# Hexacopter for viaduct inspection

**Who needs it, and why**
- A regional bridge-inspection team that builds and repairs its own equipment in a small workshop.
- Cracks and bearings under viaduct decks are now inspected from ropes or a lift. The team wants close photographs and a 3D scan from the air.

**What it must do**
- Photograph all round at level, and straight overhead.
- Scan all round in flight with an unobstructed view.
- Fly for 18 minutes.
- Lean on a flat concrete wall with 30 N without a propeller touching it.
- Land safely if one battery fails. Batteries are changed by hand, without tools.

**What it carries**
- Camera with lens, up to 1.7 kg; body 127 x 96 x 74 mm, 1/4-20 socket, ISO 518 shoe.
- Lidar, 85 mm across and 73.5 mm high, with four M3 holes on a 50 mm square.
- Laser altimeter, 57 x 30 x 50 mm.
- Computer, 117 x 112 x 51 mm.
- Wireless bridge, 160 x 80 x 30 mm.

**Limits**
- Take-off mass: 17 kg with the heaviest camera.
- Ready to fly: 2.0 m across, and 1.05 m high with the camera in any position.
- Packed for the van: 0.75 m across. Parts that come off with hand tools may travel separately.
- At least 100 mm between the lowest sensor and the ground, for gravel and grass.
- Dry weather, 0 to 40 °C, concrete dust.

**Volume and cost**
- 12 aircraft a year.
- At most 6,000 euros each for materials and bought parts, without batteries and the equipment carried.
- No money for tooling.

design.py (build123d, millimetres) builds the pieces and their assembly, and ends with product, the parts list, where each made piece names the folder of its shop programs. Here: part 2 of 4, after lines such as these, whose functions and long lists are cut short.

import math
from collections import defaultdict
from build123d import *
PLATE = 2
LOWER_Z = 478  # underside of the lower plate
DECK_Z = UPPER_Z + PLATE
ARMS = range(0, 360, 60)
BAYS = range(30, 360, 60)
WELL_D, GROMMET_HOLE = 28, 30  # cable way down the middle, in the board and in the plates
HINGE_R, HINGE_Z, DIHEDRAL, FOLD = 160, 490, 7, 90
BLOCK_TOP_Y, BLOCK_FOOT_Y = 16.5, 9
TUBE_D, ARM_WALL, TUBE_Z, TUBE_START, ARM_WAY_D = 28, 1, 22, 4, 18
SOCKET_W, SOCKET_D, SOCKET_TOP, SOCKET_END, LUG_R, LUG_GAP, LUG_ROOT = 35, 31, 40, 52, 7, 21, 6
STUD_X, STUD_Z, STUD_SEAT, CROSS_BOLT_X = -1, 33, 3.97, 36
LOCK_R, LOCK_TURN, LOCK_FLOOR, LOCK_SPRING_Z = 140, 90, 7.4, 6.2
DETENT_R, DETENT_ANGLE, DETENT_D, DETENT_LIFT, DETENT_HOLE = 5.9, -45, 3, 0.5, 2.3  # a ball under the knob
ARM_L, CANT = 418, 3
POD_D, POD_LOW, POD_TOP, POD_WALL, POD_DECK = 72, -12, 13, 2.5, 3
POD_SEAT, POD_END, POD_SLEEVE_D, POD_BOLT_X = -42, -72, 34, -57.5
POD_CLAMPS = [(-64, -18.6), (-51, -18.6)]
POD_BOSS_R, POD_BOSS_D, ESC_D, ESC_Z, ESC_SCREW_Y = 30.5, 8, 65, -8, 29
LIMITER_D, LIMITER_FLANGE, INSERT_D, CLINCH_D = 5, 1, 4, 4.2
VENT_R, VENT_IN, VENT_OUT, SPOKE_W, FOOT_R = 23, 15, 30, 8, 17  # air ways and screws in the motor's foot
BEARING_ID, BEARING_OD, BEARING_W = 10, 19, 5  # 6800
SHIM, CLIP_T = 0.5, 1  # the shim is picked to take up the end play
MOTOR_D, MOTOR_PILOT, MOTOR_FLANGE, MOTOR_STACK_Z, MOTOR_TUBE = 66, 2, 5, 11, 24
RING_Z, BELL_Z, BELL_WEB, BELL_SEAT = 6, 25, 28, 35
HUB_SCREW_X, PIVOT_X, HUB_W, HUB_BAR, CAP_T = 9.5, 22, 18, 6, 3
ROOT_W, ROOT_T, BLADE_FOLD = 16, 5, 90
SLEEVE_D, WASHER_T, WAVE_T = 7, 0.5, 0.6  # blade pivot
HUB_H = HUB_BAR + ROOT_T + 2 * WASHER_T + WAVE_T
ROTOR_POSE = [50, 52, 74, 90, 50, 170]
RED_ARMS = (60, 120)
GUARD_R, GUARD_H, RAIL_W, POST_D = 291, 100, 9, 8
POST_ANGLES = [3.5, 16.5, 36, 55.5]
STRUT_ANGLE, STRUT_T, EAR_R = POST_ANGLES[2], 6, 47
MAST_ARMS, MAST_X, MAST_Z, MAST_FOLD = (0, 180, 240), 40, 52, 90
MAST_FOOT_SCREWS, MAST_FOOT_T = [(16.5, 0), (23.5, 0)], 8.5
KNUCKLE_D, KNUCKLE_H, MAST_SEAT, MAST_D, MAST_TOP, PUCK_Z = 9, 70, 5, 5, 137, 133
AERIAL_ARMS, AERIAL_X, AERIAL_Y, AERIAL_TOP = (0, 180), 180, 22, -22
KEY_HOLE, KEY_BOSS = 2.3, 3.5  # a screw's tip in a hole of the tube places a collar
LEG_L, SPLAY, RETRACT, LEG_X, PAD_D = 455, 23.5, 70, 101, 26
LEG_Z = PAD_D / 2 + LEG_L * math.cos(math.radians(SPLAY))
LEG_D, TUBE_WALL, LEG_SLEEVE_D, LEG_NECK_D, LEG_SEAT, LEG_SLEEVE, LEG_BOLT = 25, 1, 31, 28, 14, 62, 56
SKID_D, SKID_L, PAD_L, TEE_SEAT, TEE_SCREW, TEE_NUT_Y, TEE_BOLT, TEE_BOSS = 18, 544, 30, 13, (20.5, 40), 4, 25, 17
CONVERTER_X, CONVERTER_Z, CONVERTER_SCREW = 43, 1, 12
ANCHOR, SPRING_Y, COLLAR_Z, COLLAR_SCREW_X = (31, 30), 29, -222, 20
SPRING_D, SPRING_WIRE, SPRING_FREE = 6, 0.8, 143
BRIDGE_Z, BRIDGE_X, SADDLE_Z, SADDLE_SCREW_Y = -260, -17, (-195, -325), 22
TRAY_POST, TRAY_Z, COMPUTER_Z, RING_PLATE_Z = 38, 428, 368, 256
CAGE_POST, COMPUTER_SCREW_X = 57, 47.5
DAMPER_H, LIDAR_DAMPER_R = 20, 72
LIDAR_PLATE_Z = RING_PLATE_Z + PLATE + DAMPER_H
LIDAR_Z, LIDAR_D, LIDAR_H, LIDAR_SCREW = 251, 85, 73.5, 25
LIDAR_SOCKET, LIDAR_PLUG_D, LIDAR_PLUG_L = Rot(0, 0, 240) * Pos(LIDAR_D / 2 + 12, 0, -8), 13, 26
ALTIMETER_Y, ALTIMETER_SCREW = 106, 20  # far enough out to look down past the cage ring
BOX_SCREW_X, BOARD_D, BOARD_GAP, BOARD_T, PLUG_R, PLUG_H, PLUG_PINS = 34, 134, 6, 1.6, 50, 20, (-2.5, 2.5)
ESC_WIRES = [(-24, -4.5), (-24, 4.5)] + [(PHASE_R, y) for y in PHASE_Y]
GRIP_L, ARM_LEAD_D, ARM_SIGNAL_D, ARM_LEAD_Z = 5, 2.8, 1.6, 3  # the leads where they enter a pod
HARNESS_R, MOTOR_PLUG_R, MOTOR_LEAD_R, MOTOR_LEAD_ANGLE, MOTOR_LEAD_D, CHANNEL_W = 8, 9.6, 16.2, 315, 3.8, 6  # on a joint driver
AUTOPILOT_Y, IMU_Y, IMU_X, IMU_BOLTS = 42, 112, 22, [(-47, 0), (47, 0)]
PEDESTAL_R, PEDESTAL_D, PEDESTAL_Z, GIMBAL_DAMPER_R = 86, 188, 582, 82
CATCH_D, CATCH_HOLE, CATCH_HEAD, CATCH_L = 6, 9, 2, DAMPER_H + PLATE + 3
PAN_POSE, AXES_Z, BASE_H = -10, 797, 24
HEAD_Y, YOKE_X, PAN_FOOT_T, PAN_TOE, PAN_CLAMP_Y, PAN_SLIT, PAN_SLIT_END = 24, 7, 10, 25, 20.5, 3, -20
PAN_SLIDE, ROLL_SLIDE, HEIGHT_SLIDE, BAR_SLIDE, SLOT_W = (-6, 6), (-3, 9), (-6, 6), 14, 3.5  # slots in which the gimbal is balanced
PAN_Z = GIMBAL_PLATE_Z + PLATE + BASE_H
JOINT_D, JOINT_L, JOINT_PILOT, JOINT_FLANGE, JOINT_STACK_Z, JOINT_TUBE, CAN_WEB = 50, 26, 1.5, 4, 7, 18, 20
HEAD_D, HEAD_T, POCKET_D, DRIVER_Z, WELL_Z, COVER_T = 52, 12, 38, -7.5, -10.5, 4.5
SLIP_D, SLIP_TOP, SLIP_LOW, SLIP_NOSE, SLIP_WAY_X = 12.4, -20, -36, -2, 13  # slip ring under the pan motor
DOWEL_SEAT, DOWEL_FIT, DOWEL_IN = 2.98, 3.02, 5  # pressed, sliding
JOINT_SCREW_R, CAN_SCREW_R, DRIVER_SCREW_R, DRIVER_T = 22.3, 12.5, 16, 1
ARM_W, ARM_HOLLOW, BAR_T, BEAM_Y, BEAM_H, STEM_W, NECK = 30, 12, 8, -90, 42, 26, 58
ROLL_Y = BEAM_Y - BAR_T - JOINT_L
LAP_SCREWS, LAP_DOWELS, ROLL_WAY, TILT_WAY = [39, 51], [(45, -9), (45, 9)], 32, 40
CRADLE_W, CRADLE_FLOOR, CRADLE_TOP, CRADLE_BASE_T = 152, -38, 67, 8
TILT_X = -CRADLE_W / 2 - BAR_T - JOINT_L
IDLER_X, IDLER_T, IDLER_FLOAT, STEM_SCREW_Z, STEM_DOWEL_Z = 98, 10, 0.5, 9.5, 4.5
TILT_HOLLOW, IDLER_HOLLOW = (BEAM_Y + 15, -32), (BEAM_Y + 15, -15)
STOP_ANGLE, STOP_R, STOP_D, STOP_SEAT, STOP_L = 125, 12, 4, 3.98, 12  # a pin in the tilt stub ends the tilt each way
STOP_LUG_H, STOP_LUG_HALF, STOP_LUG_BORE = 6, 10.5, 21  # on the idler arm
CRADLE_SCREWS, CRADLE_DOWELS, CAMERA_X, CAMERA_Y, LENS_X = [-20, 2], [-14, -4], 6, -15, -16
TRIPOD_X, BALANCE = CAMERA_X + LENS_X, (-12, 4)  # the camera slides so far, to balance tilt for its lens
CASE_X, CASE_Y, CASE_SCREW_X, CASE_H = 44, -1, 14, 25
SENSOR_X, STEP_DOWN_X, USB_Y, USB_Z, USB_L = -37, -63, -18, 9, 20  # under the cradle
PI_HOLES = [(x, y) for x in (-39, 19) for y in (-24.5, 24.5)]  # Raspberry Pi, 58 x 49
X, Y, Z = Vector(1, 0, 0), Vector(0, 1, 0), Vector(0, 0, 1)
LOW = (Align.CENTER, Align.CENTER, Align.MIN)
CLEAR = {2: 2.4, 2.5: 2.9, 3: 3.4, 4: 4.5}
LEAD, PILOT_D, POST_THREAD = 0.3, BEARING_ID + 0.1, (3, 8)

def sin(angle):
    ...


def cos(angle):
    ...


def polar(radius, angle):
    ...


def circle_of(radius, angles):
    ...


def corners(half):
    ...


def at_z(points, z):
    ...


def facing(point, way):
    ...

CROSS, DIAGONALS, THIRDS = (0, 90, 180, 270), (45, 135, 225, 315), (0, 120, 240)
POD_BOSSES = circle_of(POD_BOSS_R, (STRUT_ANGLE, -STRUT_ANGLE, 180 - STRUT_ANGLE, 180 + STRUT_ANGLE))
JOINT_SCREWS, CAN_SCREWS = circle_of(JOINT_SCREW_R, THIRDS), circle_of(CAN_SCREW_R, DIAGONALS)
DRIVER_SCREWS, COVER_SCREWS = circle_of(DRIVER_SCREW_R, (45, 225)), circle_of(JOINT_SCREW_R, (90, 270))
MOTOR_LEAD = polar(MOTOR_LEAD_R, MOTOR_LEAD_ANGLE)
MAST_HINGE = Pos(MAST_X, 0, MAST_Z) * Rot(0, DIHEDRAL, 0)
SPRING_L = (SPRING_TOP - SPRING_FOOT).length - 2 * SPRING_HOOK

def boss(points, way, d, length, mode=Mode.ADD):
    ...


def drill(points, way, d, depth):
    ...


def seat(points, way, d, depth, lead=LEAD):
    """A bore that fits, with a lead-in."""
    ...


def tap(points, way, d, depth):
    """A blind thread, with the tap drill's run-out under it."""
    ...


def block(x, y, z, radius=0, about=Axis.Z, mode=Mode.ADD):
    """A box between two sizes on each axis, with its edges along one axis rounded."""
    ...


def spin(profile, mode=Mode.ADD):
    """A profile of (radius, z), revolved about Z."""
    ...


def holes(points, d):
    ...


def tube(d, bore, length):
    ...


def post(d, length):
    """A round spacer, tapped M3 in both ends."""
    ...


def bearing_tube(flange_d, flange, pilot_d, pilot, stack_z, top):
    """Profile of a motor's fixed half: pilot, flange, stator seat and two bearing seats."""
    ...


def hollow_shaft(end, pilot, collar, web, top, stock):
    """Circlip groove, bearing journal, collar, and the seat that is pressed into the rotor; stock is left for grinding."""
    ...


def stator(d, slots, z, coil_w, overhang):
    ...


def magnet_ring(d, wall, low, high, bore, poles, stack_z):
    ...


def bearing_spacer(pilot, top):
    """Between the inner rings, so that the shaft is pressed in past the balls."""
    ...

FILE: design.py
def make_skid_tee():
    with BuildPart() as tee:
        boss([(0, -36, 0)], Y, 23, 72)
        boss([(0, y, 0) for y in (-34, 28)], Y, 25, 6)
        with BuildSketch(Plane.XY.offset(-2)):
            Ellipse(10.5, 21)
        with BuildSketch(Plane.XY.offset(TEE_SEAT + 5)):
            Circle(LEG_SLEEVE_D / 2)
        loft()
        boss([(0, 0, TEE_SEAT + 5)], Z, LEG_SLEEVE_D, 33)
        boss([(0, -TEE_BOSS, TEE_BOLT)], Y, 9, 2 * TEE_BOSS)
        drill([(0, -TEE_BOSS, TEE_BOLT)], Y, 3.2, 2 * TEE_BOSS)
        block((12, TEE_SCREW[0] + 6), (-6, 6), (TEE_SCREW[1] - 7, TEE_SCREW[1] + 7), 3, Axis.Y)
        seat([(0, 36, 0)], -Y, SKID_D + 0.2, 72, 0.7)
        seat([(0, 0, TEE_SEAT + 38)], -Z, LEG_D + 0.1, 38, 0.7)
        block((10, 30), (-0.6, 0.6), (TEE_SEAT + 9, 52), mode=Mode.SUBTRACT)
        drill([(TEE_SCREW[0], -6, TEE_SCREW[1])], Y, CLEAR[4], 12)
        with BuildSketch(Plane((TEE_SCREW[0], TEE_NUT_Y, TEE_SCREW[1]), z_dir=Y)):  # keeps the nut from turning
            RegularPolygon(3.6, 6, major_radius=False)
        extrude(amount=2, mode=Mode.SUBTRACT)
    return tee.part


def make_skid_pad():
    r, grip = PAD_D / 2, SKID_D / 2 - 0.3
    with BuildPart() as pad:
        spin([(0, 0), (grip, 0), (grip, 4 - PAD_L), (r - 2, 4 - PAD_L), (r, 7 - PAD_L), (r, -15), (r - 1, -14), (r - 1, -11), (r, -10), (r, 0), (r - 1.2, 2.8), (r - 4, 4), (0, 4)])
    return pad.part


def leg_collar(height):
    """A slit collar with its clamp screw on the outer side."""
    boss([(0, 0, -height / 2)], Z, LEG_D + 5, height)
    block((9, 25), (-8, 5), (-height / 2, height / 2), 3, Axis.Y)
    seat([(0, 0, height / 2)], -Z, LEG_D + 0.1, height, 0.7)
    block((10, 25), (-0.6, 0.6), (-height / 2, height / 2), mode=Mode.SUBTRACT)
    drill([(COLLAR_SCREW_X, 5, 0)], -Y, 3.2, 5)
    drill([(COLLAR_SCREW_X, 0, 0)], -Y, 2.3, 9)


def make_spring_collar():
    with BuildPart() as collar:
        for d, length in ((8, SPRING_Y - 11.1), (4, SPRING_Y - 4.9)):
            boss([(COLLAR_SCREW_X, -8, 0)], -Y, d, length)
        boss([(COLLAR_SCREW_X, -SPRING_Y - 3.1, 0)], -Y, 6.5, 1.5)
        boss([(0, LEG_D / 2, 0)], Y, 7, KEY_BOSS)
        leg_collar(16)
        drill([(0, 0, 0)], Y, 1.7, LEG_D)
    return collar.part


def make_leg_spring():
    return tube(SPRING_D, SPRING_D - 2 * SPRING_WIRE, SPRING_L)


def make_bridge_saddle():
    with BuildPart() as saddle:
        block((BRIDGE_X, BRIDGE_X + 3), (-27, 27), (-5, 5), 3, Axis.X)
        leg_collar(10)
        drill([(BRIDGE_X, y, 0) for y in (-SADDLE_SCREW_Y, SADDLE_SCREW_Y)], X, CLEAR[3], 3)
    return saddle.part


BRIDGE_SCREWS = [(0, y, z - BRIDGE_Z) for z in SADDLE_Z for y in (-SADDLE_SCREW_Y, SADDLE_SCREW_Y)]


def make_wireless_bridge():
    with BuildPart() as bridge:
        block((-30, 0), (-40, 40), (-80, 80), 11)
        fillet(bridge.edges().group_by(Axis.Z)[0] + bridge.edges().group_by(Axis.Z)[-1], 3)
        drill(BRIDGE_SCREWS, -X, 3, 7)
    return bridge.part


def make_bridge_aerial():
    with BuildPart() as aerial:
        spin([(0, 0), (5, 0), (5, -14), (4, -15), (4.5, -24), (3.2, -76), (2, -78), (0, -78)])
    return aerial.part


def make_converter():
    """Potted in a finned case; its screws enter the face y = 0."""
    with BuildPart() as converter:
        block((-21, 21), (0, 30), (-8, 8), 2, Axis.Y)
        for y in range(8, 28, 5):
            block((-18, 18), (y, y + 2), (-8, -6), mode=Mode.SUBTRACT)
        drill([(x, 0, 0) for x in (-CONVERTER_SCREW, CONVERTER_SCREW)], Y, 3, 7)
    return converter.part


# Below the body


def tray_plate(tongue=0):
    with BuildPart() as tray:
        with BuildSketch() as outline:
            RectangleRounded(2 * CAGE_POST + 16, 2 * CAGE_POST + 24, 8)
            if tongue:
                with Locations((0, tongue / 2)):
                    Rectangle(56, tongue)
                fillet([v for v in outline.vertices() if abs(v.X) < 30], 8)
                holes([(-ALTIMETER_SCREW, ALTIMETER_Y), (ALTIMETER_SCREW, ALTIMETER_Y)], CLEAR[3])
            RectangleRounded(60, 30, 8, mode=Mode.SUBTRACT)
            holes(corners(TRAY_POST) + corners(CAGE_POST) + [(-COMPUTER_SCREW_X, 0), (COMPUTER_SCREW_X, 0)], CLEAR[3])
        extrude(amount=PLATE)
    return tray.part


def make_tray():
    return tray_plate()


def make_computer_tray():
    """Its tongue carries the altimeter in front of the computer, out of the lidar's view."""
    return tray_plate(ALTIMETER_Y + 15)


def make_tray_post():
    return post(6, LOWER_Z - TRAY_Z - PLATE)


def make_computer_post():
    return post(6, TRAY_Z - COMPUTER_Z - PLATE)


def make_cage_post():
    return post(6, COMPUTER_Z - RING_PLATE_Z - PLATE)


def make_cage_ring():
    with BuildPart() as ring:
        with BuildSketch():
            Circle(88)
            Circle(61, mode=Mode.SUBTRACT)
            for angle in DIAGONALS:
                for start in (angle + 9, angle - 33):
                    SlotArc(Edge.make_circle(75, start_angle=start + 3, end_angle=start + 21), 12, mode=Mode.SUBTRACT)
            holes(corners(CAGE_POST) + circle_of(LIDAR_DAMPER_R, CROSS), CLEAR[3])
        extrude(amount=PLATE)
    return ring.part


def make_lidar_plate():
    with BuildPart() as plate:
        with BuildSketch() as outline:
            RectangleRounded(84, 84, 12)
            SlotCenterToCenter(2 * LIDAR_DAMPER_R, 20)
            SlotCenterToCenter(2 * LIDAR_DAMPER_R, 20, rotation=90)
            fillet([v for v in outline.vertices() if abs(min(abs(v.X), abs(v.Y)) - 10) < 0.01 and max(abs(v.X), abs(v.Y)) < 43], 8)
            holes([(0, 0)], 36)
            holes(circle_of(LIDAR_DAMPER_R, CROSS) + corners(LIDAR_SCREW) + [(-BOX_SCREW_X, 0), (BOX_SCREW_X, 0)], CLEAR[3])
        extrude(amount=PLATE)
    return plate.part


def make_lidar_spacer():
    return tube(7, CLEAR[3], LIDAR_PLATE_Z - LIDAR_Z)


def make_damper():
    with BuildPart() as damper:
        with BuildSketch(Plane.XZ):
            with BuildLine():
                Polyline((5.5, DAMPER_H - 3), (7, DAMPER_H - 2), (7, DAMPER_H), (0, DAMPER_H), (0, 0), (7, 0), (7, 2), (5.5, 3))
                ThreePointArc((5.5, 3), (9, DAMPER_H / 2), (5.5, DAMPER_H - 3))
            make_face()
        revolve(axis=Axis.Z)
        drill([(0, 0, 0)], Z, 3, 7)
        drill([(0, 0, DAMPER_H)], -Z, 3, 7)
    return damper.part


def make_lidar_housing():
    """Hangs by its base from z = 0; a fixed shaft ties the finned cap to it."""
    r = LIDAR_D / 2
    with BuildPart() as housing:
        spin([(0, 0), (r - 1, 0), (r, -1), (r, -15), (r - 2, -16), (5, -16), (5, -44), (r - 2, -44), (r, -45), (r, -58), (r - 12, -58), (r - 12, -LIDAR_H), (0, -LIDAR_H)])
        with Locations((0, 0, -LIDAR_H)), PolarLocations(r - 6.5, 36):
            Box(13, 2.6, LIDAR_H - 58, align=LOW)
        with Locations(LIDAR_SOCKET):
            boss([(0, 0, 0)], -X, LIDAR_PLUG_D, 14)  # cable socket
        drill(at_z(corners(LIDAR_SCREW), 0), -Z, 3, 7)
    return housing.part


def make_lidar_plug():
    r = LIDAR_PLUG_D / 2
    with BuildPart() as plug:
        spin([(0, 0), (r, 0), (r, 10), (r - 1, 11), (r - 1, 18), (3.5, LIDAR_PLUG_L), (0, LIDAR_PLUG_L)])
    return plug.part


def make_lidar_window():
    with BuildPart() as window:
        spin([(38, -16), (40, -16), (40, -44), (38, -44)])
    return window.part


def make_lidar_turret():
    """With the lenses of sender and receiver"""
    with BuildPart() as turret:
        spin([(5.05, -16.5), (36, -16.5), (36, -43.5), (5.05, -43.5)])
        block((24, 40), (-30, 30), (-41, -19), mode=Mode.SUBTRACT)
        boss([(24, y, -30) for y in (-10.5, 10.5)], X, 20, 5)
    return turret.part


def make_interface_box():
    with BuildPart() as box:
        block((-42, 42), (-21, 21), (3, 26), 4, Axis.X)
        for x in (-BOX_SCREW_X, BOX_SCREW_X):
            block((x - 4, x + 4), (-16, 16), (0, 3))
            drill([(x, 0, 0)], Z, 3, 7)
        block((-12, 12), (-9, 9), (25.5, 26), 2, mode=Mode.SUBTRACT)
    return box.part


def make_altimeter():
    with BuildPart() as altimeter:
        block((-28.5, 28.5), (-15, 15), (-20, 0), 4)
        boss([(x, 0, -20) for x in (-14, 14)], -Z, 27, 30)
        drill([(x, 0, -50) for x in (-14, 14)], Z, 23, 3)
        drill([(x, 0, 0) for x in (-ALTIMETER_SCREW, ALTIMETER_SCREW)], -Z, 3, 7)
    return altimeter.part


def make_computer():
    with BuildPart() as computer:
        block((-58.5, 58.5), (-56, 56), (0, 51), 14)
        fillet(computer.faces().sort_by(Axis.Z)[-1].edges(), 2)
        for x in range(-35, 36, 7):  # air outlet, over the sockets
            block((x - 2, x + 2), (-56, -53), (34, 44), mode=Mode.SUBTRACT)
        for x in (-26, 0, 26):
            block((x - 7, x + 7), (-56, -54), (12, 24), mode=Mode.SUBTRACT)
        for y in range(-30, 31, 6):
            for x in (-58.5, 56.5):
                block((x, x + 2), (y - 1.5, y + 1.5), (14, 38), mode=Mode.SUBTRACT)
        drill([(x, 0, 0) for x in (-COMPUTER_SCREW_X, COMPUTER_SCREW_X)], Z, 3, 7)
    return computer.part


def cased(length, width, height, ribs=0):
    """A boxed electronic unit, with cooling grooves in its lid."""
    with BuildPart() as unit:
        block((-length / 2, length / 2), (-width / 2, width / 2), (0, height), 4)
        chamfer(unit.faces().sort_by(Axis.Z)[-1].edges(), 1.2)
        for k in range(ribs):
            x = 5 * (k - (ribs - 1) / 2)
            block((x - 1, x + 1), (5 - width / 2, width / 2 - 5), (height - 1.5, height), mode=Mode.SUBTRACT)
    return unit.part


def make_receiver():
    return cased(68, 48, 21, 11)


def make_regulator():
    return cased(51, 35, 14, 7)


def make_servo_regulator():
    return cased(44, 24, 12, 7)


def make_status_lamp():
    with BuildPart() as lamp:
        block((-15, 15), (-8, 8), (-30, 0), 3, Axis.Y)
        block((-10, 10), (-8, -6), (-26, -7), 2, Axis.Y, Mode.SUBTRACT)
    return lamp.part


def make_status_lens():
    with BuildPart() as lens:
        block((-10, 10), (-9, -6), (-26, -7), 2, Axis.Y)
    return lens.part


# Above the body


def make_autopilot():
    return cased(64, 42, 20, 5)


def make_inertial_unit():
    return cased(34, 27, 20)


def make_inertial_bracket():
    with BuildPart() as bracket:
        block((-42, 42), (-16.5, 16.5), (0, 7), 5)
        block((-53, 53), (-6, 6), (0, 2.5), 5)
        block((-40, 40), (-14.5, 14.5), (2.5, 7), 3.5, mode=Mode.SUBTRACT)
        drill(at_z(IMU_BOLTS, 0), Z, CLEAR[3], 2.5)
    return bracket.part


def make_pedestal_post():
    return post(7, PEDESTAL_Z - DECK_Z)


def make_pedestal_ring():
    with BuildPart() as ring:
        with BuildSketch():
            Circle(PEDESTAL_D / 2)
            Circle(GIMBAL_DAMPER_R - 10, mode=Mode.SUBTRACT)
            holes(circle_of(PEDESTAL_R, ARMS) + circle_of(GIMBAL_DAMPER_R, BAYS), CLEAR[3])
        extrude(amount=PLATE)
    return ring.part


def make_gimbal_plate():
    with BuildPart() as plate:
        with BuildSketch() as windows:
            Circle(GIMBAL_DAMPER_R - 6)
            Circle(38, mode=Mode.SUBTRACT)
            with PolarLocations(60, len(BAYS), BAYS[0]):
                Rectangle(60, 18, mode=Mode.SUBTRACT)
            fillet(windows.vertices(), 6)
        extrude(amount=PLATE)
        cut_out = plate.part
        with BuildSketch():
            Circle(PEDESTAL_D / 2)
            holes([(0, 0)], POCKET_D)
            holes(COVER_SCREWS, CLEAR[2])
            holes(circle_of(GIMBAL_DAMPER_R, BAYS), CLEAR[3])
            holes(circle_of(PEDESTAL_R, ARMS), CATCH_HOLE)
            holes(circle_of(JOINT_SCREW_R, THIRDS), CLEAR[2.5])
        extrude(amount=PLATE, mode=Mode.REPLACE)
        add(cut_out, mode=Mode.SUBTRACT)
    return plate.part


def make_catch_pin():
    """A steel screw through it clamps the ring to its post; its head would catch the gimbal if a damper tore."""
    top = CATCH_L + CATCH_HEAD
    with BuildPart() as pin:
        spin([(1.6, 0), (CATCH_D / 2, 0), (CATCH_D / 2, CATCH_L), (6, CATCH_L), (6, top - 0.4), (5.6, top), (1.6, top)])
    return pin.part


def make_gimbal_controller():
    return cased(34, 24, 14)


# Gimbal: three alike direct drives, each a unit with its board, whose plugs lie under the head's cover


def head_pocket(depth):
    """Seat of a gimbal motor in the face z = 0, open to the back."""
    seat([(0, 0, 0)], -Z, POCKET_D, depth)
    drill(at_z(JOINT_SCREWS, 0), -Z, CLEAR[2.5], depth)
    tap(at_z(COVER_SCREWS, -depth), Z, 2, 7)


def balance_slots(travel, angle, depth):
    """For a motor's shaft and the four screws in its can: with these slackened, the piece slides."""
    middle = Vector(*polar(sum(travel) / 2, angle))
    with BuildSketch() as slots:
        for points, width in (([(0, 0)], PILOT_D), (CAN_SCREWS, SLOT_W)):
            with Locations(*[middle + point for point in points]):
                SlotCenterToCenter(travel[1] - travel[0], width, rotation=angle)
    extrude(slots.sketch, amount=depth, mode=Mode.SUBTRACT)


def stem_end(z):
    """Two screws and two dowels hold an arm on the roll beam."""
    tap([(BEAM_Y, y, z) for y in (-STEM_SCREW_Z, STEM_SCREW_Z)], X, 3, 9)
    seat([(BEAM_Y, y, z) for y in (-STEM_DOWEL_Z, STEM_DOWEL_Z)], X, DOWEL_SEAT, DOWEL_IN + 3)


def motor_head(stem, width, way):
    """A round head on a stem along -x, with a channel for the harness."""
    with BuildSketch() as outline:
        Circle(HEAD_D / 2)
        with Locations((-stem / 2, 0)):
            Rectangle(stem, width)
        fillet([v for v in outline.vertices() if -stem + 1 < v.X < -1], 6)
    extrude(outline.sketch, amount=-HEAD_T)
    head_pocket(HEAD_T)
    block((-way, 0), (-CHANNEL_W / 2, CHANNEL_W / 2), (WELL_Z, 0), CHANNEL_W / 2 - 0.01, mode=Mode.SUBTRACT)


def make_joint_base():
    with BuildPart() as base:
        spin(bearing_tube(JOINT_D, JOINT_FLANGE, POCKET_D - 0.06, JOINT_PILOT, JOINT_STACK_Z, JOINT_TUBE))
        drill(at_z(JOINT_SCREWS, 0), Z, 2.5, JOINT_FLANGE)
        drill(at_z(DRIVER_SCREWS, -JOINT_PILOT), Z, 2, JOINT_PILOT + JOINT_FLANGE)
        drill([(*MOTOR_LEAD, -JOINT_PILOT)], Z, MOTOR_LEAD_D, JOINT_PILOT + JOINT_FLANGE)
    return base.part


def make_joint_spacer():
    return bearing_spacer(JOINT_PILOT, JOINT_TUBE)


def make_joint_stator():
    return stator(40, 18, JOINT_STACK_Z, 4.2, 2)


def make_joint_magnets():
    return magnet_ring(46.95, 1.2, JOINT_STACK_Z - 1, JOINT_TUBE, 40.8, 22, JOINT_STACK_Z)


def make_joint_can():
    r, low = JOINT_D / 2, JOINT_FLANGE + 0.6
    with BuildPart() as can:
        spin([(5, CAN_WEB + LEAD), (5 + LEAD, CAN_WEB), (22.5, CAN_WEB), (22.5, JOINT_TUBE), (23.5, JOINT_TUBE), (23.5, low + 0.3), (23.8, low), (r, low), (r, JOINT_L - 4), (r - 2, JOINT_L - 2), (16, JOINT_L - 2), (16, JOINT_L), (5, JOINT_L)])
        drill(at_z(CAN_SCREWS, JOINT_L), -Z, 3, JOINT_L - CAN_WEB)
    return can.part


def make_joint_shaft(stock=0):
    return hollow_shaft(-6, JOINT_PILOT, JOINT_TUBE, CAN_WEB, JOINT_L + 7, stock)


def make_encoder_magnet():
    return tube(14, BEARING_ID + 0.05, 2.5)


def make_joint_driver():
    with BuildPart() as board:
        with BuildSketch():
            Circle(POCKET_D / 2 - 0.2)
            holes([(0, 0)], 10)
            holes(DRIVER_SCREWS, 2.2)
            holes(circle_of(POCKET_D / 2 - 1, (180, MOTOR_LEAD_ANGLE)), 7)  # ways for the harness and the motor's lead
        extrude(amount=DRIVER_T)
    return board.part


def make_joint_cover():
    r, spigot = HEAD_D / 2, POCKET_D / 2 - 0.2
    with BuildPart() as cover:
        spin([(0, 2.5), (spigot - 1.5, 2), (spigot - 1.5, -1.2), (spigot - LEAD, -1.2), (spigot, LEAD - 1.2), (spigot, 0), (r, 0), (r, COVER_T - 1), (r - 1, COVER_T), (19, COVER_T), (15, COVER_T + 1.2), (0, COVER_T + 1.2)])
        drill(at_z(JOINT_SCREWS, 0), Z, 5.4, 2)  # over the heads of the motor's screws
        drill(at_z(COVER_SCREWS, 0), Z, CLEAR[2], COVER_T)
        drill(at_z(COVER_SCREWS, COVER_T), -Z, 4.2, 2)
    return cover.part


def make_gimbal_base():
    r = HEAD_D / 2
    with BuildPart() as base:
        spin([(0, -BASE_H), (30, -BASE_H), (30, -15), (28, -13), (r, -13), (r, -0.5), (r - 0.5, 0), (0, 0)])
        head_pocket(BASE_H)
    return base.part


def make_slip_ring_holder():
    """Closes the gimbal's base from below, and centres it on the plate."""
    floor, spigot = -BASE_H - PLATE, POCKET_D / 2 - 0.1
    with BuildPart() as holder:
        spin([(0, SLIP_LOW), (8.5, SLIP_LOW), (8.5, floor - 2), (spigot, floor - 2), (spigot, SLIP_TOP - 0.5), (spigot - 0.5, SLIP_TOP), (spigot - 1.8, SLIP_TOP), (spigot - 1.8, floor), (8.5, floor), (8.5, SLIP_TOP), (0, SLIP_TOP)])
        with BuildSketch(Plane.XY.offset(floor)):
            SlotCenterToCenter(2 * JOINT_SCREW_R, 10, rotation=90)
            holes(COVER_SCREWS, CLEAR[2])
        extrude(amount=-2)
        seat([(0, 0, SLIP_LOW)], Z, SLIP_D + 0.2, SLIP_TOP - SLIP_LOW, 0.5)
        drill([(SLIP_WAY_X, 0, floor)], -Z, 7, 2)  # for the pan driver's lead
    return holder.part


def make_slip_ring_case():
    with BuildPart() as case:
        spin([(0, SLIP_LOW - 1.5), (8, SLIP_LOW - 1.5), (8, SLIP_LOW), (SLIP_D / 2, SLIP_LOW), (SLIP_D / 2, SLIP_TOP), (2.65, SLIP_TOP), (2.65, SLIP_LOW + 2), (0, SLIP_LOW + 2)])
    return case.part


def make_slip_ring_rotor():
    """Its nose sticks in the liner of the pan shaft, which drives it."""
    with BuildPart() as rotor:
        spin([(0, SLIP_LOW + 2.05), (2.6, SLIP_LOW + 2.05), (2.6, SLIP_NOSE - 0.5), (2.1, SLIP_NOSE), (0, SLIP_NOSE)])
    return rotor.part


def make_pan_arm():
    """Sizes from the top of the pan motor; the roll head laps on its back. A thumb screw draws the slit foot onto the shaft, and keeps the balance while the four screws are tightened."""
    top = AXES_Z - PAN_Z - JOINT_L - 33
    back, t = ROLL_Y + HEAD_Y, PAN_FOOT_T
    with BuildPart() as arm:
        with BuildSketch(Plane.YZ) as side:
            Polygon((PAN_TOE, 0), (PAN_TOE, t), (-20, t), (-54, 26), (back + t, top - 32), (back + t, top), (back, top), (back, top - 36), (-61, 16), (-22, 0), align=None)
            fillet([v for v in side.vertices() if v.X < 0 and v.Y < top - 1], 12)
        extrude(amount=ARM_W / 2, both=True)
        for x in (-ARM_W / 2, ARM_W / 2 - ARM_HOLLOW):  # hollowed to a web from both sides
            with BuildSketch(Plane.YZ.offset(x)):
                for start, end in (((-27, 7.7), (-52, 18.7)), ((-62.5, 28), (back + 8, top - 38))):
                    SlotCenterPoint(((start[0] + end[0]) / 2, (start[1] + end[1]) / 2), end, 6.5)
            extrude(amount=ARM_HOLLOW, mode=Mode.SUBTRACT)
        balance_slots(PAN_SLIDE, 90, t)
        block((-PAN_SLIT / 2, PAN_SLIT / 2), (PAN_SLIT_END, PAN_TOE + PAN_SLIT), (0, t + 1), PAN_SLIT / 2 - 0.01, mode=Mode.SUBTRACT)
        drill([(0, PAN_CLAMP_Y, t / 2)], -X, CLEAR[3], ARM_W / 2)
        drill([(0, PAN_CLAMP_Y, t / 2)], X, 3, ARM_W / 2)
        seat([(x, back, top + 33 - z) for z, x in LAP_DOWELS], Y, DOWEL_SEAT, DOWEL_IN + 2)
        drill([(0, back, top + 33 - z) for z in LAP_SCREWS], Y, 4, t)
    return arm.part


def make_roll_head():
    with BuildPart() as head:
        motor_head(NECK, ARM_W, ROLL_WAY)
        drill([(-x, 0, 0) for x in LAP_SCREWS], -Z, CLEAR[4], HEAD_T)
        seat([(-x, y, 0) for x, y in LAP_DOWELS], -Z, DOWEL_FIT, HEAD_T)
    return head.part


def make_roll_beam():
    """Lies across the roll motor; z points forward."""
    tilt, idler = YOKE_X + TILT_X, YOKE_X + IDLER_X
    left, right = tilt - HEAD_T, idler + IDLER_T
    edge = [(left, STEM_W / 2), (left + 30, STEM_W / 2), (-22, BEAM_H / 2), (22, BEAM_H / 2), (right - 30, STEM_W / 2), (right, STEM_W / 2)]
    with BuildPart() as beam:
        with BuildSketch():
            Polygon(*[(x, -y) for x, y in edge], *edge[::-1], align=None)
        extrude(amount=BAR_T)
        with BuildSketch(Plane.XY.offset(BAR_T)) as pockets:
            for end, way in ((tilt + 3, -1), (idler - 3, 1)):
                Polygon(*[(way * 24, -17), (end - way * 16, -10), (end, -10), (end, 10), (end - way * 16, 10), (way * 24, 17)][::way], align=None)
            fillet([v for v in pockets.vertices() if abs(v.X) < 25 or v.X in (tilt + 3, idler - 3)], 4.5)
        extrude(amount=2 - BAR_T, mode=Mode.SUBTRACT)
        balance_slots(ROLL_SLIDE, 0, BAR_T)
        drill([(x, y, 0) for x in (tilt - HEAD_T / 2, idler + IDLER_T / 2) for y in (-STEM_SCREW_Z, STEM_SCREW_Z)], Z, CLEAR[3], BAR_T)
        seat([(x, y, BAR_T) for x in (tilt - HEAD_T / 2, idler + IDLER_T / 2) for y in (-STEM_DOWEL_Z, STEM_DOWEL_Z)], -Z, DOWEL_FIT, BAR_T)
    return beam.part


def make_tilt_arm():
    with BuildPart() as arm:
        motor_head(-BEAM_Y, STEM_W, TILT_WAY)
        block(TILT_HOLLOW, (-10, 10), (WELL_Z, 0), 4.5, mode=Mode.SUBTRACT)
        stem_end(-HEAD_T / 2)
    return arm.part


def stop_lug():
    """Outline of the tilt stop: the pin lies square on a flank at each end of its way."""
    flank = lambda y: ((y * cos(STOP_ANGLE) - STOP_D / 2) / sin(STOP_ANGLE), y)
    side = [flank(STOP_LUG_HALF / 2), flank(STOP_LUG_HALF), (IDLER_HOLLOW[1], STOP_LUG_HALF)]
    return side + [(x, -y) for x, y in side[::-1]]


def make_idler_arm():
    """Its bearing floats: the motor alone places the cradle along the axis. Its lug keeps an unpowered cradle from winding up the harness."""
    with BuildPart() as arm:
        with BuildSketch():
            Circle(STEM_W / 2)
            with Locations((BEAM_Y / 2, 0)):
                Rectangle(-BEAM_Y, STEM_W)
        extrude(amount=IDLER_T)
        with BuildSketch():
            Polygon(*stop_lug(), align=None)
            holes([(0, 0)], STOP_LUG_BORE)
        extrude(amount=-STOP_LUG_H)
        block(IDLER_HOLLOW, (-10, 10), (0, IDLER_T - 2), 4.5, mode=Mode.SUBTRACT)
        seat([(0, 0, 0)], Z, BEARING_OD, BEARING_W + IDLER_FLOAT)
        drill([(0, 0, 0)], Z, BEARING_OD - 2, IDLER_T)
        stem_end(IDLER_T / 2)
    return arm.part


def make_tilt_stub():
    """Its stop pin points the way of the lens."""
    r, reach = BEARING_ID / 2, IDLER_X - CRADLE_W / 2 - BAR_T
    with BuildPart() as stub:
        spin([(3, -2), (r - 0.3, -2), (r, -1.7), (r, 0), (16, 0), (16, 5.5), (15.5, 6), (6.25, 6), (6.25, reach), (r, reach), (r, reach + 6), (r - 0.5, reach + 6.5), (3, reach + 6.5)])
        drill(at_z(CAN_SCREWS, 0), Z, 3, 6)
        seat([(STOP_R, 0, 6)], -Z, STOP_SEAT, 6)
    return stub.part

def make_cradle_side():
    """x points forward, y up. It slides on the tilt axis for the camera's height, and the bar in its top for the camera's shoe."""
    low, top = CRADLE_FLOOR - CRADLE_BASE_T, CRADLE_TOP + 6
    with BuildPart() as side:
        with BuildSketch() as outline:
            Polygon((-26, low), (8, low), (8, -28), (14, -19), (14, 19), (6, 29), (6, top), (-6, top), (-6, 29), (-14, 19), (-14, -25), (-26, CRADLE_FLOOR + 2), align=None)
            fillet([v for v in outline.vertices() if v.Y > low], 4)
            holes([(x, low + CRADLE_BASE_T / 2) for x in CRADLE_SCREWS], CLEAR[3])
            holes([(x, low + CRADLE_BASE_T / 2) for x in CRADLE_DOWELS], DOWEL_FIT)
            with Locations((0, CRADLE_TOP - BAR_SLIDE / 2)):
                SlotCenterToCenter(BAR_SLIDE, SLOT_W, rotation=90, mode=Mode.SUBTRACT)
        extrude(amount=BAR_T)
        balance_slots(HEIGHT_SLIDE, 90, BAR_T)
    return side.part


def make_cradle_base():
    half = CRADLE_W / 2
    with BuildPart() as base:
        with BuildSketch() as outline:
            with Locations((0, -9)):
                Rectangle(CRADLE_W, 34)
            with Locations((TRIPOD_X, CAMERA_Y + BALANCE[0])):
                Rectangle(24, 20)
            fillet([v for v in outline.vertices() if abs(v.X) < half], 4.5)
            with Locations((TRIPOD_X, CAMERA_Y + sum(BALANCE) / 2)):
                SlotCenterToCenter(BALANCE[1] - BALANCE[0], 6.6, rotation=90, mode=Mode.SUBTRACT)
        extrude(amount=-CRADLE_BASE_T)
        for x0, x1 in ((14 - half, TRIPOD_X - 12), (TRIPOD_X + 12, half - 14)):
            block((x0, x1), (-23, 5), (2.5 - CRADLE_BASE_T, 0), 4.5, mode=Mode.SUBTRACT)
        drill([(CASE_X + x, CASE_Y, 0) for x in (-CASE_SCREW_X, CASE_SCREW_X)], -Z, CLEAR[3], CRADLE_BASE_T)
        for side in (-1, 1):
            tap([(side * half, y, -CRADLE_BASE_T / 2) for y in CRADLE_SCREWS], -side * X, 3, 9)
            seat([(side * half, y, -CRADLE_BASE_T / 2) for y in CRADLE_DOWELS], -side * X, DOWEL_SEAT, DOWEL_IN + 3)
    return base.part


def make_cradle_bar():
    return post(10, CRADLE_W)


def make_shoe_clamp():
    """On the cradle's bar, with a tongue in the camera's ISO 518 shoe."""
    shoe = CRADLE_FLOOR + 96 - CRADLE_TOP
    with BuildPart() as clamp:
        block((-11, 11), (-16, 9), (shoe + 0.5, 9), 4, Axis.X)
        block((-6, 6), (CAMERA_Y - 6, -6), (shoe - 3, shoe + 2.5))
        block((-9, 9), (CAMERA_Y - 6, -6), (shoe - 3.6, shoe - 1.7))
        seat([(-11, 0, 0)], X, 10.2, 22, 0.5)
        drill([(0, -16, 0)], Y, 4, 4)
        drill([(0, -16, 0)], Y, 3.3, 16)
    return clamp.part


def make_camera():
    """The lens looks along y; the 1/4-20 socket lies under its axis."""
    with BuildPart() as camera:
        block((-63.5, 63.5), (-24, 20), (0, 76), 7)
        block((30, 63.5), (0, 42), (0, 72), 13)  # grip
        fillet(camera.edges().group_by(Axis.Z)[-1], 3)
        with BuildSketch(Plane.XY.offset(75)):
            with Locations((LENS_X, -4)):
                RectangleRounded(52, 46, 4)
        with BuildSketch(Plane.XY.offset(92)):
            with Locations((LENS_X, -6)):
                RectangleRounded(28, 36, 4)
        loft()
        block((LENS_X - 18, LENS_X + 18), (-32, -24), (68, 90), 6, Axis.Y)  # eyepiece
        block((-55, 22), (-27, -24), (6, 62), 2, Axis.Y)  # screen
        block((LENS_X - 11, LENS_X + 11), (-10, 11), (92, 96))
        block((LENS_X - 9.3, LENS_X + 9.3), (-10, 11), (92.3, 94.5), mode=Mode.SUBTRACT)
        block((LENS_X - 6.3, LENS_X + 6.3), (-10, 11), (92.3, 96), mode=Mode.SUBTRACT)
        boss([(24, -6, 76), (50, -10, 76)], Z, 19, 7)  # dials
        boss([(47, 28, 72)], Z, 12, 5)
        boss([(42, -24, 30)], -Y, 20, 2)
        boss([(LENS_X, 20, 39)], Y, 62, 3)
        drill([(LENS_X, 23, 39)], -Y, 43, 5)  # bayonet
        drill([(LENS_X, 21, 39)], -Y, 46, 3)
        drill([(LENS_X, 0, 0)], Z, 6.35, 6)
    return camera.part


def make_lens():
    with BuildPart() as lens:
        spin([(0, -4), (23, -4), (23, -2), (21.5, -2), (21.5, 0), (30, 0), (30, 8), (32, 10), (32, 18), (33, 19), (33, 42), (32, 43), (32, 50), (35, 53), (37, 70), (35.5, 70), (31, 54), (22, 54), (20, 51), (10, 53), (0, 53.5)])
    return lens.part


def make_pi_case():
    """Hangs under the cradle, open below, with the sockets toward the middle."""
    with BuildPart() as case:
        block((-47.5, 47.5), (-32, 32), (-CASE_H, 0), 6)
        block((-45.5, 45.5), (-30, 30), (-CASE_H, -2), 4, mode=Mode.SUBTRACT)
        boss(at_z(PI_HOLES, -2), -Z, 6, CASE_H - 7)
        drill(at_z(PI_HOLES, 5 - CASE_H), Z, 1.7, 12)
        boss([(x, 0, -2) for x in (-CASE_SCREW_X, CASE_SCREW_X)], -Z, 7, 5.5)
        drill([(x, 0, 0) for x in (-CASE_SCREW_X, CASE_SCREW_X)], -Z, 2.3, 7.5)
        block((45.5, 47.5), (-26, 26), (6.5 - CASE_H, -5), 1.5, Axis.X, Mode.SUBTRACT)  # sockets
        block((-47.5, -45.5), (-8, 8), (4.5 - CASE_H, -10), 1.5, Axis.X, Mode.SUBTRACT)
        for x in range(-18, 36, 12):
            block((x, x + 7), (-32, 32), (-11, -8), mode=Mode.SUBTRACT)  # vents
    return case.part


def make_pi_lid():
    with BuildPart() as lid:
        block((-47.5, 47.5), (-32, 32), (-5, 0), 6)
        fillet(lid.faces().sort_by(Axis.Z)[0].edges(), 2)
        block((-44, 44), (-28.5, 28.5), (-3, 0), 3, mode=Mode.SUBTRACT)
        boss(at_z(PI_HOLES, -3), Z, 6, 6.4)
        drill(at_z(PI_HOLES, -5), Z, 2.5, 8.4)
        drill(at_z(PI_HOLES, -5), Z, 4.6, 2)
    return lid.part


def make_small_computer():
    with BuildPart() as board:
        block((-42.5, 42.5), (-28, 28), (0, 1.6), 3)
        drill(at_z(PI_HOLES, 0), Z, 2.7, 1.6)
        for y in (-18, 0, 18):
            block((26, 43.5), (y - 7, y + 7), (1.6, 16))
        block((-34, 14), (22, 27), (1.6, 10))
        block((-20, -6), (-7, 7), (1.6, 4))
    return board.part


def make_usb_plug():
    with BuildPart() as plug:
        block((0, USB_L), (-7, 7), (-3.5, 3.5), 2, Axis.X)
    return plug.part


def make_cradle_sensor():
    return cased(30, 22, 8)


def make_step_down():
    return cased(30, 20, 9, 3)


# Standard parts


def socket_screw(d, length, button=False):
    """ISO 4762, or ISO 7380."""
    head, high = {2: (3.8, 2), 2.5: (4.5, 2.5), 3: (5.5, 3), 4: (7, 4)}[d]
    crown = [(head / 2, 0.9 * high), (head / 2 - 0.1 * high, high)]
    if button:
        head, high = 1.9 * d, 0.55 * d
        crown = [(head / 2, 0.15 * high), (0.4 * head, 0.65 * high), (0.22 * head, high)]
    with BuildPart() as screw:
        spin([(0, -length), (0.38 * d, -length), (d / 2, 0.12 * d - length), (d / 2, 0), (head / 2, 0), *crown, (0, high)])
        with BuildSketch(Plane.XY.offset(high)):
            RegularPolygon((0.33 if button else 0.41) * d, 6, major_radius=False)
        extrude(amount=-0.55 * high, mode=Mode.SUBTRACT)
    return screw.part


def button_screw(d, length):
    return socket_screw(d, length, True)


def tapping_screw(d, length):
    with BuildPart() as screw:
        spin([(0, -length), (0.1 * d, -length), (d / 2, 0.8 * d - length), (d / 2, 0), (0.95 * d, 0), (0.95 * d, 0.48 * d), (0.62 * d, 0.83 * d), (0, 0.83 * d)])
        with Locations((0, 0, 0.83 * d)):
            Box(d, 0.2 * d, 0.8 * d, mode=Mode.SUBTRACT)
            Box(0.2 * d, d, 0.8 * d, mode=Mode.SUBTRACT)
    return screw.part


def shoulder_screw(d, length):
    """The shoulder seats on z = 0."""
    thread, reach, neck, head, high = {4: (3, 7, 1.5, 7, 3), 5: (4, 8, 2, 9, 4)}[d]
    with BuildPart() as screw:
        spin([(0, -reach), (thread / 2 - 0.4, -reach), (thread / 2, 0.4 - reach), (thread / 2, -neck), (0.37 * thread, -neck), (0.37 * thread, 0), (d / 2, 0), (d / 2, length), (head / 2, length), (head / 2, length + high - 0.3), (head / 2 - 0.3, length + high), (0, length + high)])
        with BuildSketch(Plane.XY.offset(length + high)):
            RegularPolygon(d / 4, 6, major_radius=False)
        extrude(amount=-high / 2, mode=Mode.SUBTRACT)
    return screw.part


def thumb_screw(d, length):
    head, high = 4 * d, 2 * d + 1.5
    with BuildPart() as screw:
        spin([(0, -length), (0.38 * d, -length), (d / 2, 0.12 * d - length), (d / 2, 0), (d, 0), (d, d + 2), (head / 2, d + 2), (head / 2, high), (0, high)])
        with Locations((0, 0, high)), PolarLocations(head / 2, 18):
            Box(0.7, 0.7, 2 * d, rotation=(0, 0, 45), mode=Mode.SUBTRACT)
    return screw.part


def nut(d, flats, high, insert=0):
    with BuildPart() as part:
        with BuildSketch():
            RegularPolygon(flats / 2, 6, major_radius=False)
        extrude(amount=high)
        if insert:
            boss([(0, 0, high)], Z, flats - 0.5, insert)
        drill([(0, 0, 0)], Z, d, high + insert)
    return part.part


def dowel(d, low, high):
    with BuildPart() as pin:
        boss([(0, 0, low)], Z, d, high - low)
        chamfer(pin.edges().filter_by(GeomType.CIRCLE), 0.1 * d)
    return pin.part


def make_camera_screw():
    with BuildPart() as screw:
        spin([(0, -13), (2.6, -13), (3.175, -12.4), (3.175, 0), (6, 0), (6, 2.5), (5, 3.5), (0, 3.5)])
        block((-6, 6), (-0.8, 0.8), (2, 3.5), mode=Mode.SUBTRACT)
    return screw.part


def make_arm_grommet():
    return tube(ARM_WAY_D + 0.4, 13, 8)


def make_strain_relief():
    """Grips the three leads in the pod's way, so that their solder joints take no pull."""
    with BuildPart() as relief:
        boss([(0, 0, 0)], X, ARM_WAY_D + 0.4, GRIP_L)
        drill([(0, y, ARM_LEAD_Z) for _, y in ESC_WIRES[:2]], X, ARM_LEAD_D, GRIP_L)
        drill([(0, 0, ARM_LEAD_Z)], X, ARM_SIGNAL_D, GRIP_L)
    return relief.part


def make_well_grommet():
    """Its tapered nose pushes through the plate."""
    r, lip, nose = GROMMET_HOLE / 2, 2.2, 1
    with BuildPart() as grommet:
        spin([(12, -PLATE - lip), (r - nose, -PLATE - lip), (r + nose, -PLATE), (r, -PLATE), (r, 0), (18.5, 0), (18.5, lip), (12, lip)])
        fillet(grommet.edges().group_by(Axis.Z)[-1], 0.8)
    return grommet.part


def make_spring_pin():
    """ISO 8752, 2 x 10."""
    with BuildPart() as pin:
        spin([(0.6, -10), (0.8, -10), (1, -9.55), (1, -0.45), (0.8, 0), (0.6, 0)])
        block((-0.12, 0.12), (-1, 0), (-10, 0), mode=Mode.SUBTRACT)
    return pin.part


def insert(length):
    with BuildPart() as part:
        spin([(1.5, -length), (INSERT_D / 2, -length), (INSERT_D / 2, 0), (1.5, 0)])
    return part.part


def make_clinch_nut():
    """The hardened type, for sheet to 90 HRB."""
    with BuildPart() as part:
        spin([(1.5, -0.9), (CLINCH_D / 2, -0.9), (CLINCH_D / 2, 0), (3.15, 0), (3.15, 1.5), (1.5, 1.5)])
    return part.part


def make_detent_ball():
    with BuildPart() as ball:
        Sphere(DETENT_D / 2)
    return ball.part


def make_e_clip():
    with BuildPart() as clip:
        with BuildSketch():
            Circle(4.5)
            holes([(0, 0)], 4)
            Polygon((0, 0), (-2.6, -5), (2.6, -5), align=None, mode=Mode.SUBTRACT)
        extrude(amount=0.7)
    return clip.part


def make_circlip():
    lugs = [(-2.7, -6.4), (2.7, -6.4)]
    with BuildPart() as clip:
        with BuildSketch():
            with Locations((0, 0.36)):
                Circle(6.24)
            with Locations(*[(x, -3) for x, _ in lugs]):
                Rectangle(3, 6, align=(Align.CENTER, Align.MAX))
            Circle(8.1, mode=Mode.INTERSECT)
            holes([(0, 0)], 9.6)
            Rectangle(2.4, 9, align=(Align.CENTER, Align.MAX), mode=Mode.SUBTRACT)
            holes(lugs, 1.5)
        extrude(amount=CLIP_T)
    return clip.part


def bearing_ring(bore, d):
    with BuildPart() as ring:
        add(tube(d, bore, BEARING_W))
        chamfer([e for e in ring.edges().filter_by(GeomType.CIRCLE) if round(2 * e.radius, 1) in (BEARING_ID, BEARING_OD)], 0.3)
    return ring.part


# Where each copy sits, what it moves with, and the order of assembly
# Screws in metal threads without a lock nut are set with medium threadlocker, and pivots are greased

PLACES, BODIES = defaultdict(list), {"frame": []}
ORDER, JOINS, JOINTS, STOPS, LOOPS, DRIVES, SPRINGS, FOLLOWERS, CABLES = [], [], [], [], [], [], [], [], []
HERE = Location()


def point_in(frame, point=(0, 0, 0)):
    return [round(v, 4) for v in (frame * Pos(*point)).position]


def way_in(frame, way):
    return [round(v, 6) for v in (frame * Pos(way)).position - frame.position]


def sideways(point, x_dir, z_dir):
    return Plane(point, x_dir, z_dir).location


def copy_of(piece, place, body):
    PLACES[piece].append(place)
    name = f"{piece}-{len(PLACES[piece])}"
    BODIES.setdefault(body, []).append(name)
    return name


class Bench:
    """A list of steps in one frame: the whole aircraft, or a group that is built aside."""

    def __init__(self, frame=HERE, body="frame", steps=None):
        self.frame, self.body, self.steps = frame, body, [] if steps is None else steps

    def at(self, place=HERE, body=None):
        return Bench(self.frame * place, body or self.body, self.steps)

    def aside(self, place=HERE, body=None):
        return Bench(self.frame * place, body or self.body)

    def step(self, names, way, travel):
        self.steps.append({"put": names, "from": way_in(self.frame, way), "travel": travel} if self.steps else {"put": names})

    def put(self, piece, *places, way=Z, travel=30):
        names = [copy_of(piece, self.frame * place, self.body) for place in places or [HERE]]
        self.step(names, way, travel)
        return names if len(names) > 1 else names[0]

    def screw(self, piece, points, way, travel=32):
        """way: the side of the head, or the side from which a nut or washer comes."""
        return self.put(piece, *[facing(point, way) for point in points], way=way, travel=travel)

    def take(self, name, group, way, travel):
        ORDER.append({"group": name, "steps": group.steps})
        self.step(["@" + name], way, travel)

    def take_round(self, name, group, *moves):
        """moves: from its place outward."""
        ORDER.append({"group": name, "steps": group.steps})
        self.steps.append({"put": ["@" + name], "path": [way_in(self.frame, move) for move in moves]})

    def hinge(self, name, on, moves, axis, point=(0, 0, 0), **words):
        JOINTS.append({"name": name, "type": "hinge", "on": on, "moves": moves, "at": point_in(self.frame, point), "axis": way_in(self.frame, axis), **words})


def join(kind, piece, *others):
    JOINS.extend([piece, other, kind] for other in others)


def tape(carrier, *units):
    join("glue", carrier, *units)  # double-sided foam tape


def stops(joint, *ends):
    STOPS.extend({"joint": joint, "at": at, "between": pair} for at, pair in ends)


def fit_bearing(bench, z, way, seat, moves):
    """seat: the piece that it is pressed into, if it doesn't float."""
    place = bench.frame * Pos(0, 0, z)
    rings = [copy_of("Bearing outer ring", place, bench.body), copy_of("Bearing inner ring", place, moves)]
    bench.step(rings, way, 12)
    if seat:
        join("press", rings[0], seat)
    return rings[1]


def fit_motor(bench, name, kind, rotor_piece, pilot, top, moves, pose):
    """Returns its fixed and its turning magnetic part, and its shaft."""
    base = bench.put(f"{kind} base")
    wound = bench.put(f"{kind} stator")
    rings = [fit_bearing(bench, -pilot, -Z, base, moves)]
    bench.at(body=moves).put(f"{kind} spacer", Pos(0, 0, BEARING_W - pilot))
    rings.append(fit_bearing(bench, top - BEARING_W, Z, base, moves))
    rotor = bench.aside(Rot(0, 0, pose), moves)
    bell = rotor.put(rotor_piece)
    shaft = rotor.put(f"{kind} shaft", way=-Z, travel=25)
    magnets = rotor.put(f"{kind} magnets", way=-Z, travel=40)
    bench.take(f"{name} bell", rotor, Z, 45)
    bench.at(body=moves).put("Shim", Pos(0, 0, -pilot - SHIM), way=-Z, travel=12)
    bench.at(body=moves).put("Circlip", Pos(0, 0, -pilot - SHIM - CLIP_T), way=-Z, travel=12)
    join("glue", wound, base)
    join("glue", magnets, bell)
    join("press", shaft, bell, *rings)
    return wound, magnets, shaft


def arm_frame(angle):
    return Rot(0, 0, angle) * Pos(HINGE_R, 0, HINGE_Z) * Rot(0, -DIHEDRAL, 0)


def hand_of(angle):
    """1 where the rotor turns anticlockwise; its cant adds to the yaw that it gives."""
    return 1 if angle % 120 else -1


def pod_place(angle):
    return Pos(ARM_L, 0, TUBE_Z) * Rot(hand_of(angle) * CANT, 0, 0)


def build_arm(main, k, angle):
    """Socket, tube and pod with its motor and controller."""
    n = k + 1
    arm = main.aside(arm_frame(angle), f"arm {n}")
    socket = arm.put("Arm socket")
    join("press", arm.put("Lock stud", Pos(STUD_X, 0, STUD_Z)), socket)
    join("press", arm.screw("Arm grommet", [(-1, 0, TUBE_Z)], -X), socket)
    boom = arm.put("Arm tube CCW" if hand_of(angle) > 0 else "Arm tube CW", sideways((TUBE_START, 0, TUBE_Z), -Z, X), way=X, travel=60)
    join("glue", boom, socket)
    arm.screw("Cap screw M3x35", [(CROSS_BOLT_X, SOCKET_D / 2, TUBE_Z)], Y, 50)
    arm.screw("Lock nut M3", [(CROSS_BOLT_X, -SOCKET_D / 2, TUBE_Z)], -Y)
    if angle in AERIAL_ARMS:
        holder = arm.put("Aerial holder", Pos(AERIAL_X, 0, TUBE_Z), way=X, travel=240)
        join("glue", holder, boom, arm.put("Aerial", Pos(AERIAL_X, AERIAL_Y, TUBE_Z + AERIAL_TOP), way=-Z))
        arm.screw("Tapping screw 2.2x6.5", [(AERIAL_X, -TUBE_D / 2 - KEY_BOSS, TUBE_Z)], -Y)

    pod = arm.aside(pod_place(angle))
    shell = pod.put("Red pod" if angle in RED_ARMS else "Black pod")
    join("glue", pod.put("Pod lens", sideways((POD_D / 2 + 0.5, 0, 0), Y, X), way=X), shell)
    feet = circle_of(FOOT_R, DIAGONALS)
    join("press", shell, pod.put("Strain relief", Pos(POD_SEAT, 0, 0), way=-X, travel=45))
    join("press", shell, *pod.screw("Insert M3x6", at_z(POD_BOSSES, POD_LOW), -Z))
    join("press", shell, *pod.put("Compression limiter", *[Pos(x, y, POD_TOP - POD_DECK) for x, y in feet], way=-Z))
    motor = pod.aside(Pos(0, 0, POD_TOP))
    by = fit_motor(motor, f"motor {n}", "Motor", "Motor bell", MOTOR_PILOT, MOTOR_TUBE, f"rotor {n}", ROTOR_POSE[k])[:2]
    pod.take(f"motor {n}", motor, Z, 30)
    pod.screw("Screw M3x10", at_z(feet, POD_TOP - POD_DECK - LIMITER_FLANGE), -Z, 50)
    pod.put("Speed controller", Pos(0, 0, ESC_Z), way=-Z)
    pod.screw("Tapping screw 2.2x6.5", [(0, y, ESC_Z) for y in (-ESC_SCREW_Y, ESC_SCREW_Y)], -Z)
    floor = pod.aside(Pos(0, 0, POD_LOW))
    join("press", floor.put("Pod plate", Pos(0, 0, -PLATE)), *floor.screw("Clinch nut M3", at_z(circle_of(EAR_R, (-STRUT_ANGLE, STRUT_ANGLE)), 0), Z))
    pod.take(f"pod plate {n}", floor, -Z, 30)
    pod.screw("Screw M3x8", at_z(POD_BOSSES[2:], POD_LOW - PLATE), -Z)
    arm.take(f"pod {n}", pod, X, 50)
    sleeve = arm.at(pod_place(angle))
    sleeve.screw("Cap screw M3x40", [(POD_BOLT_X, POD_SLEEVE_D / 2 + 0.5, 0)], Y, 50)
    sleeve.screw("Lock nut M3", [(POD_BOLT_X, -POD_SLEEVE_D / 2 - 0.5, 0)], -Y)
    sleeve.screw("Tapping screw 2.9x16", [(x, -8, z) for x, z in POD_CLAMPS], -Y)
    join("clamp", shell, boom)
    motor.hinge(f"rotor {n}", f"arm {n}", f"rotor {n}", hand_of(angle) * Z)
    DRIVES.append({"joint": f"rotor {n}", "by": by, "rated": 0.8, "peak": 1.6, "speed": 4600 * 6, "brake": False})

    root = main.at(arm_frame(angle))
    root.take(f"arm {n}", arm, X, 60)
    fit_pin(root)


def fit_lock(main, k, angle):
    n = k + 1
    lock = main.at(Rot(0, 0, angle) * Pos(LOCK_R, 0, DECK_Z))
    lock.screw("Screw M3x8", [(0, y, 0) for y in (-BLOCK_TOP_Y, BLOCK_TOP_Y)], Z)
    turning = lock.aside(body=f"lock {n}")
    knob = turning.put("Lock knob")
    ball = turning.put("Detent ball", Pos(*polar(DETENT_R, DETENT_ANGLE), DETENT_D / 2 - DETENT_LIFT), way=-Z)
    join("press", ball, knob)
    lock.take(f"knob {n}", turning, Z, 30)
    washer = lock.screw("Wave washer", [(0, 0, LOCK_SPRING_Z)], Z)
    lock.screw("Shoulder screw 5x10", [(0, 0, -PLATE)], Z)
    # The ball lifts the knob against the wave washer as it leaves its hole
    lock.hinge(f"lock {n}", "frame", f"lock {n}", Z, type="turn-slide", range={"turn": [0, LOCK_TURN], "slide": [0, DETENT_LIFT + 0.1]}, holds_by=[ball, "Upper plate-1"])
    FOLLOWERS.append({"joint": f"lock {n}.slide", "between": [ball, "Upper plate-1"], "toward": -1})
    SPRINGS.append({"copy": washer, "from": [f"lock {n}", point_in(lock.frame, (0, 0, LOCK_SPRING_Z))], "to": ["frame", point_in(lock.frame, (0, 0, 10 - PLATE))]})
    stops(f"lock {n}.turn", (0, [knob, "Upper plate-1"]), (LOCK_TURN, [knob, "Upper plate-1"]))
    # For folding, the guards come off (four screws each, in metal threads) and the legs are unbolted; with the legs on, the side arms reach the skids first
    main.at(arm_frame(angle)).hinge(f"fold {n}", "frame", f"arm {n}", Y, range=[0, FOLD], after={f"lock {n}.turn": LOCK_TURN}, holds_by=[knob, f"Lock stud-{n}"], lifted=True)
    stops(f"fold {n}", (0, [f"Arm socket-{n}", f"Hinge block-{n}"]), (FOLD, [f"Arm socket-{n}", "Lower plate-1"]))


def fit_propeller(main, k, angle):
    n = k + 1
    rotor = main.at(arm_frame(angle) * pod_place(angle) * Pos(0, 0, POD_TOP + BELL_SEAT) * Rot(0, 0, ROTOR_POSE[k]), f"rotor {n}")
    pivots = [(PIVOT_X, 0), (-PIVOT_X, 0)]
    hub = rotor.put("Propeller hub")
    rotor.screw("Blade sleeve", at_z(pivots, HUB_BAR), Z)
    rotor.screw("Blade washer", at_z(pivots, HUB_BAR), Z)
    blades = [rotor.at(body=f"blade {n}{side}").put("Blade CCW" if hand_of(angle) > 0 else "Blade CW", Rot(0, 0, turned) * Pos(PIVOT_X, 0, HUB_BAR + WASHER_T)) for side, turned in (("a", 0), ("b", 180))]
    washers = rotor.screw("Blade washer", at_z(pivots, HUB_H - WAVE_T - WASHER_T), Z)
    rotor.screw("Blade spring", at_z(pivots, HUB_H - WAVE_T), Z)
    rotor.put("Hub cap", Pos(0, 0, HUB_H))
    rotor.screw("Cap screw M3x25", [(x, 0, HUB_H + CAP_T) for x in (-HUB_SCREW_X, HUB_SCREW_X)], Z)
    rotor.screw("Screw M4x16", at_z(pivots, HUB_H + CAP_T), Z)
    for side, pivot, piece, washer in zip("ab", pivots, blades, washers):
        rotor.hinge(f"blade {n}{side}", f"rotor {n}", f"blade {n}{side}", Z, (*pivot, 0), range=[-BLADE_FOLD, BLADE_FOLD], holds_by=[washer, piece])
        stops(f"blade {n}{side}", (-BLADE_FOLD, [piece, hub]), (BLADE_FOLD, [piece, hub]))


def fit_guard(main, k, angle):
    pod = main.at(arm_frame(angle) * pod_place(angle) * Pos(0, 0, POD_LOW - PLATE), f"arm {k + 1}")
    guard = pod.aside()
    feet = circle_of(GUARD_R, [side * a for side in (-1, 1) for a in POST_ANGLES])
    struts = (-STRUT_ANGLE, STRUT_ANGLE)
    light = [foot for foot in feet if foot not in circle_of(GUARD_R, struts)]
    for name, z in (("lower", 0), ("upper", PLATE + GUARD_H)):
        rail = guard.aside(Pos(0, 0, z))
        clip = rail.put("Guard clip", Pos(GUARD_R, 0, 0))
        join("glue", clip, rail.put("Guard rail", way=Y), rail.put("Guard rail", Pos(0, 0, PLATE) * Rot(180, 0, 0), way=-Y))
        guard.take(f"{name} rail {k + 1}", rail, Z, 30)
        if z == 0:
            guard.put("Guard post", *[Pos(x, y, PLATE) for x, y in light])
            guard.put("Strut post", *[Pos(x, y, PLATE) for x, y in circle_of(GUARD_R, struts)])
            guard.screw("Screw M3x8", at_z(light, 0), -Z)
    guard.screw("Screw M3x8", at_z(feet, 2 * PLATE + GUARD_H), Z)
    guard.put("Guard strut", *[Rot(0, 0, a) * Pos(0, 0, -STRUT_T) for a in struts], way=-Z)
    guard.screw("Screw M3x14", at_z(circle_of(GUARD_R, struts), -STRUT_T), -Z)
    pod.take(f"guard {k + 1}", guard, -Z, 130)
    pod.screw("Screw M3x14", at_z(POD_BOSSES[:2], -STRUT_T), -Z)
    pod.screw("Screw M3x10", at_z(circle_of(EAR_R, struts), -STRUT_T), -Z)


def fit_mast(main, angle):
    n = ARMS.index(angle) + 1
    arm = main.at(arm_frame(angle), f"arm {n}")
    stand = arm.aside()
    foot = stand.put("Mast foot")
    knuckle = stand.at(MAST_HINGE, f"mast {n}").put("Mast knuckle")
    stand.at(MAST_HINGE).screw("Cap screw M3x20", [(7, 0, 0)], X)
    stand.at(MAST_HINGE).screw("Lock nut M3", [(-7, 0, 0)], -X)
    arm.take(f"mast foot {n}", stand, Z, 60)
    arm.screw("Screw M3x12", at_z(MAST_FOOT_SCREWS, SOCKET_TOP + MAST_FOOT_T), Z, 90)
    hinge = arm.at(MAST_HINGE, f"mast {n}")
    join("glue", hinge.put("Mast rod", Pos(0, 0, MAST_SEAT), travel=60), knuckle, hinge.put("Satellite antenna", Pos(0, 0, PUCK_Z)))
    hinge.hinge(f"mast {n}", f"arm {n}", f"mast {n}", -X, range=[0, MAST_FOLD], holds_by=[foot, knuckle])
    stops(f"mast {n}", (0, [knuckle, foot]), (MAST_FOLD, [knuckle, foot]))


SIDES = {"right": 0, "left": 180}


def leg_mount(side):
    return Rot(0, 0, SIDES[side]) * Pos(LEG_X, 0, LEG_Z)


def rear_of(side):
    """Which way along the mount's y the servo and the converter lie."""
    return 1 if side == "left" else -1
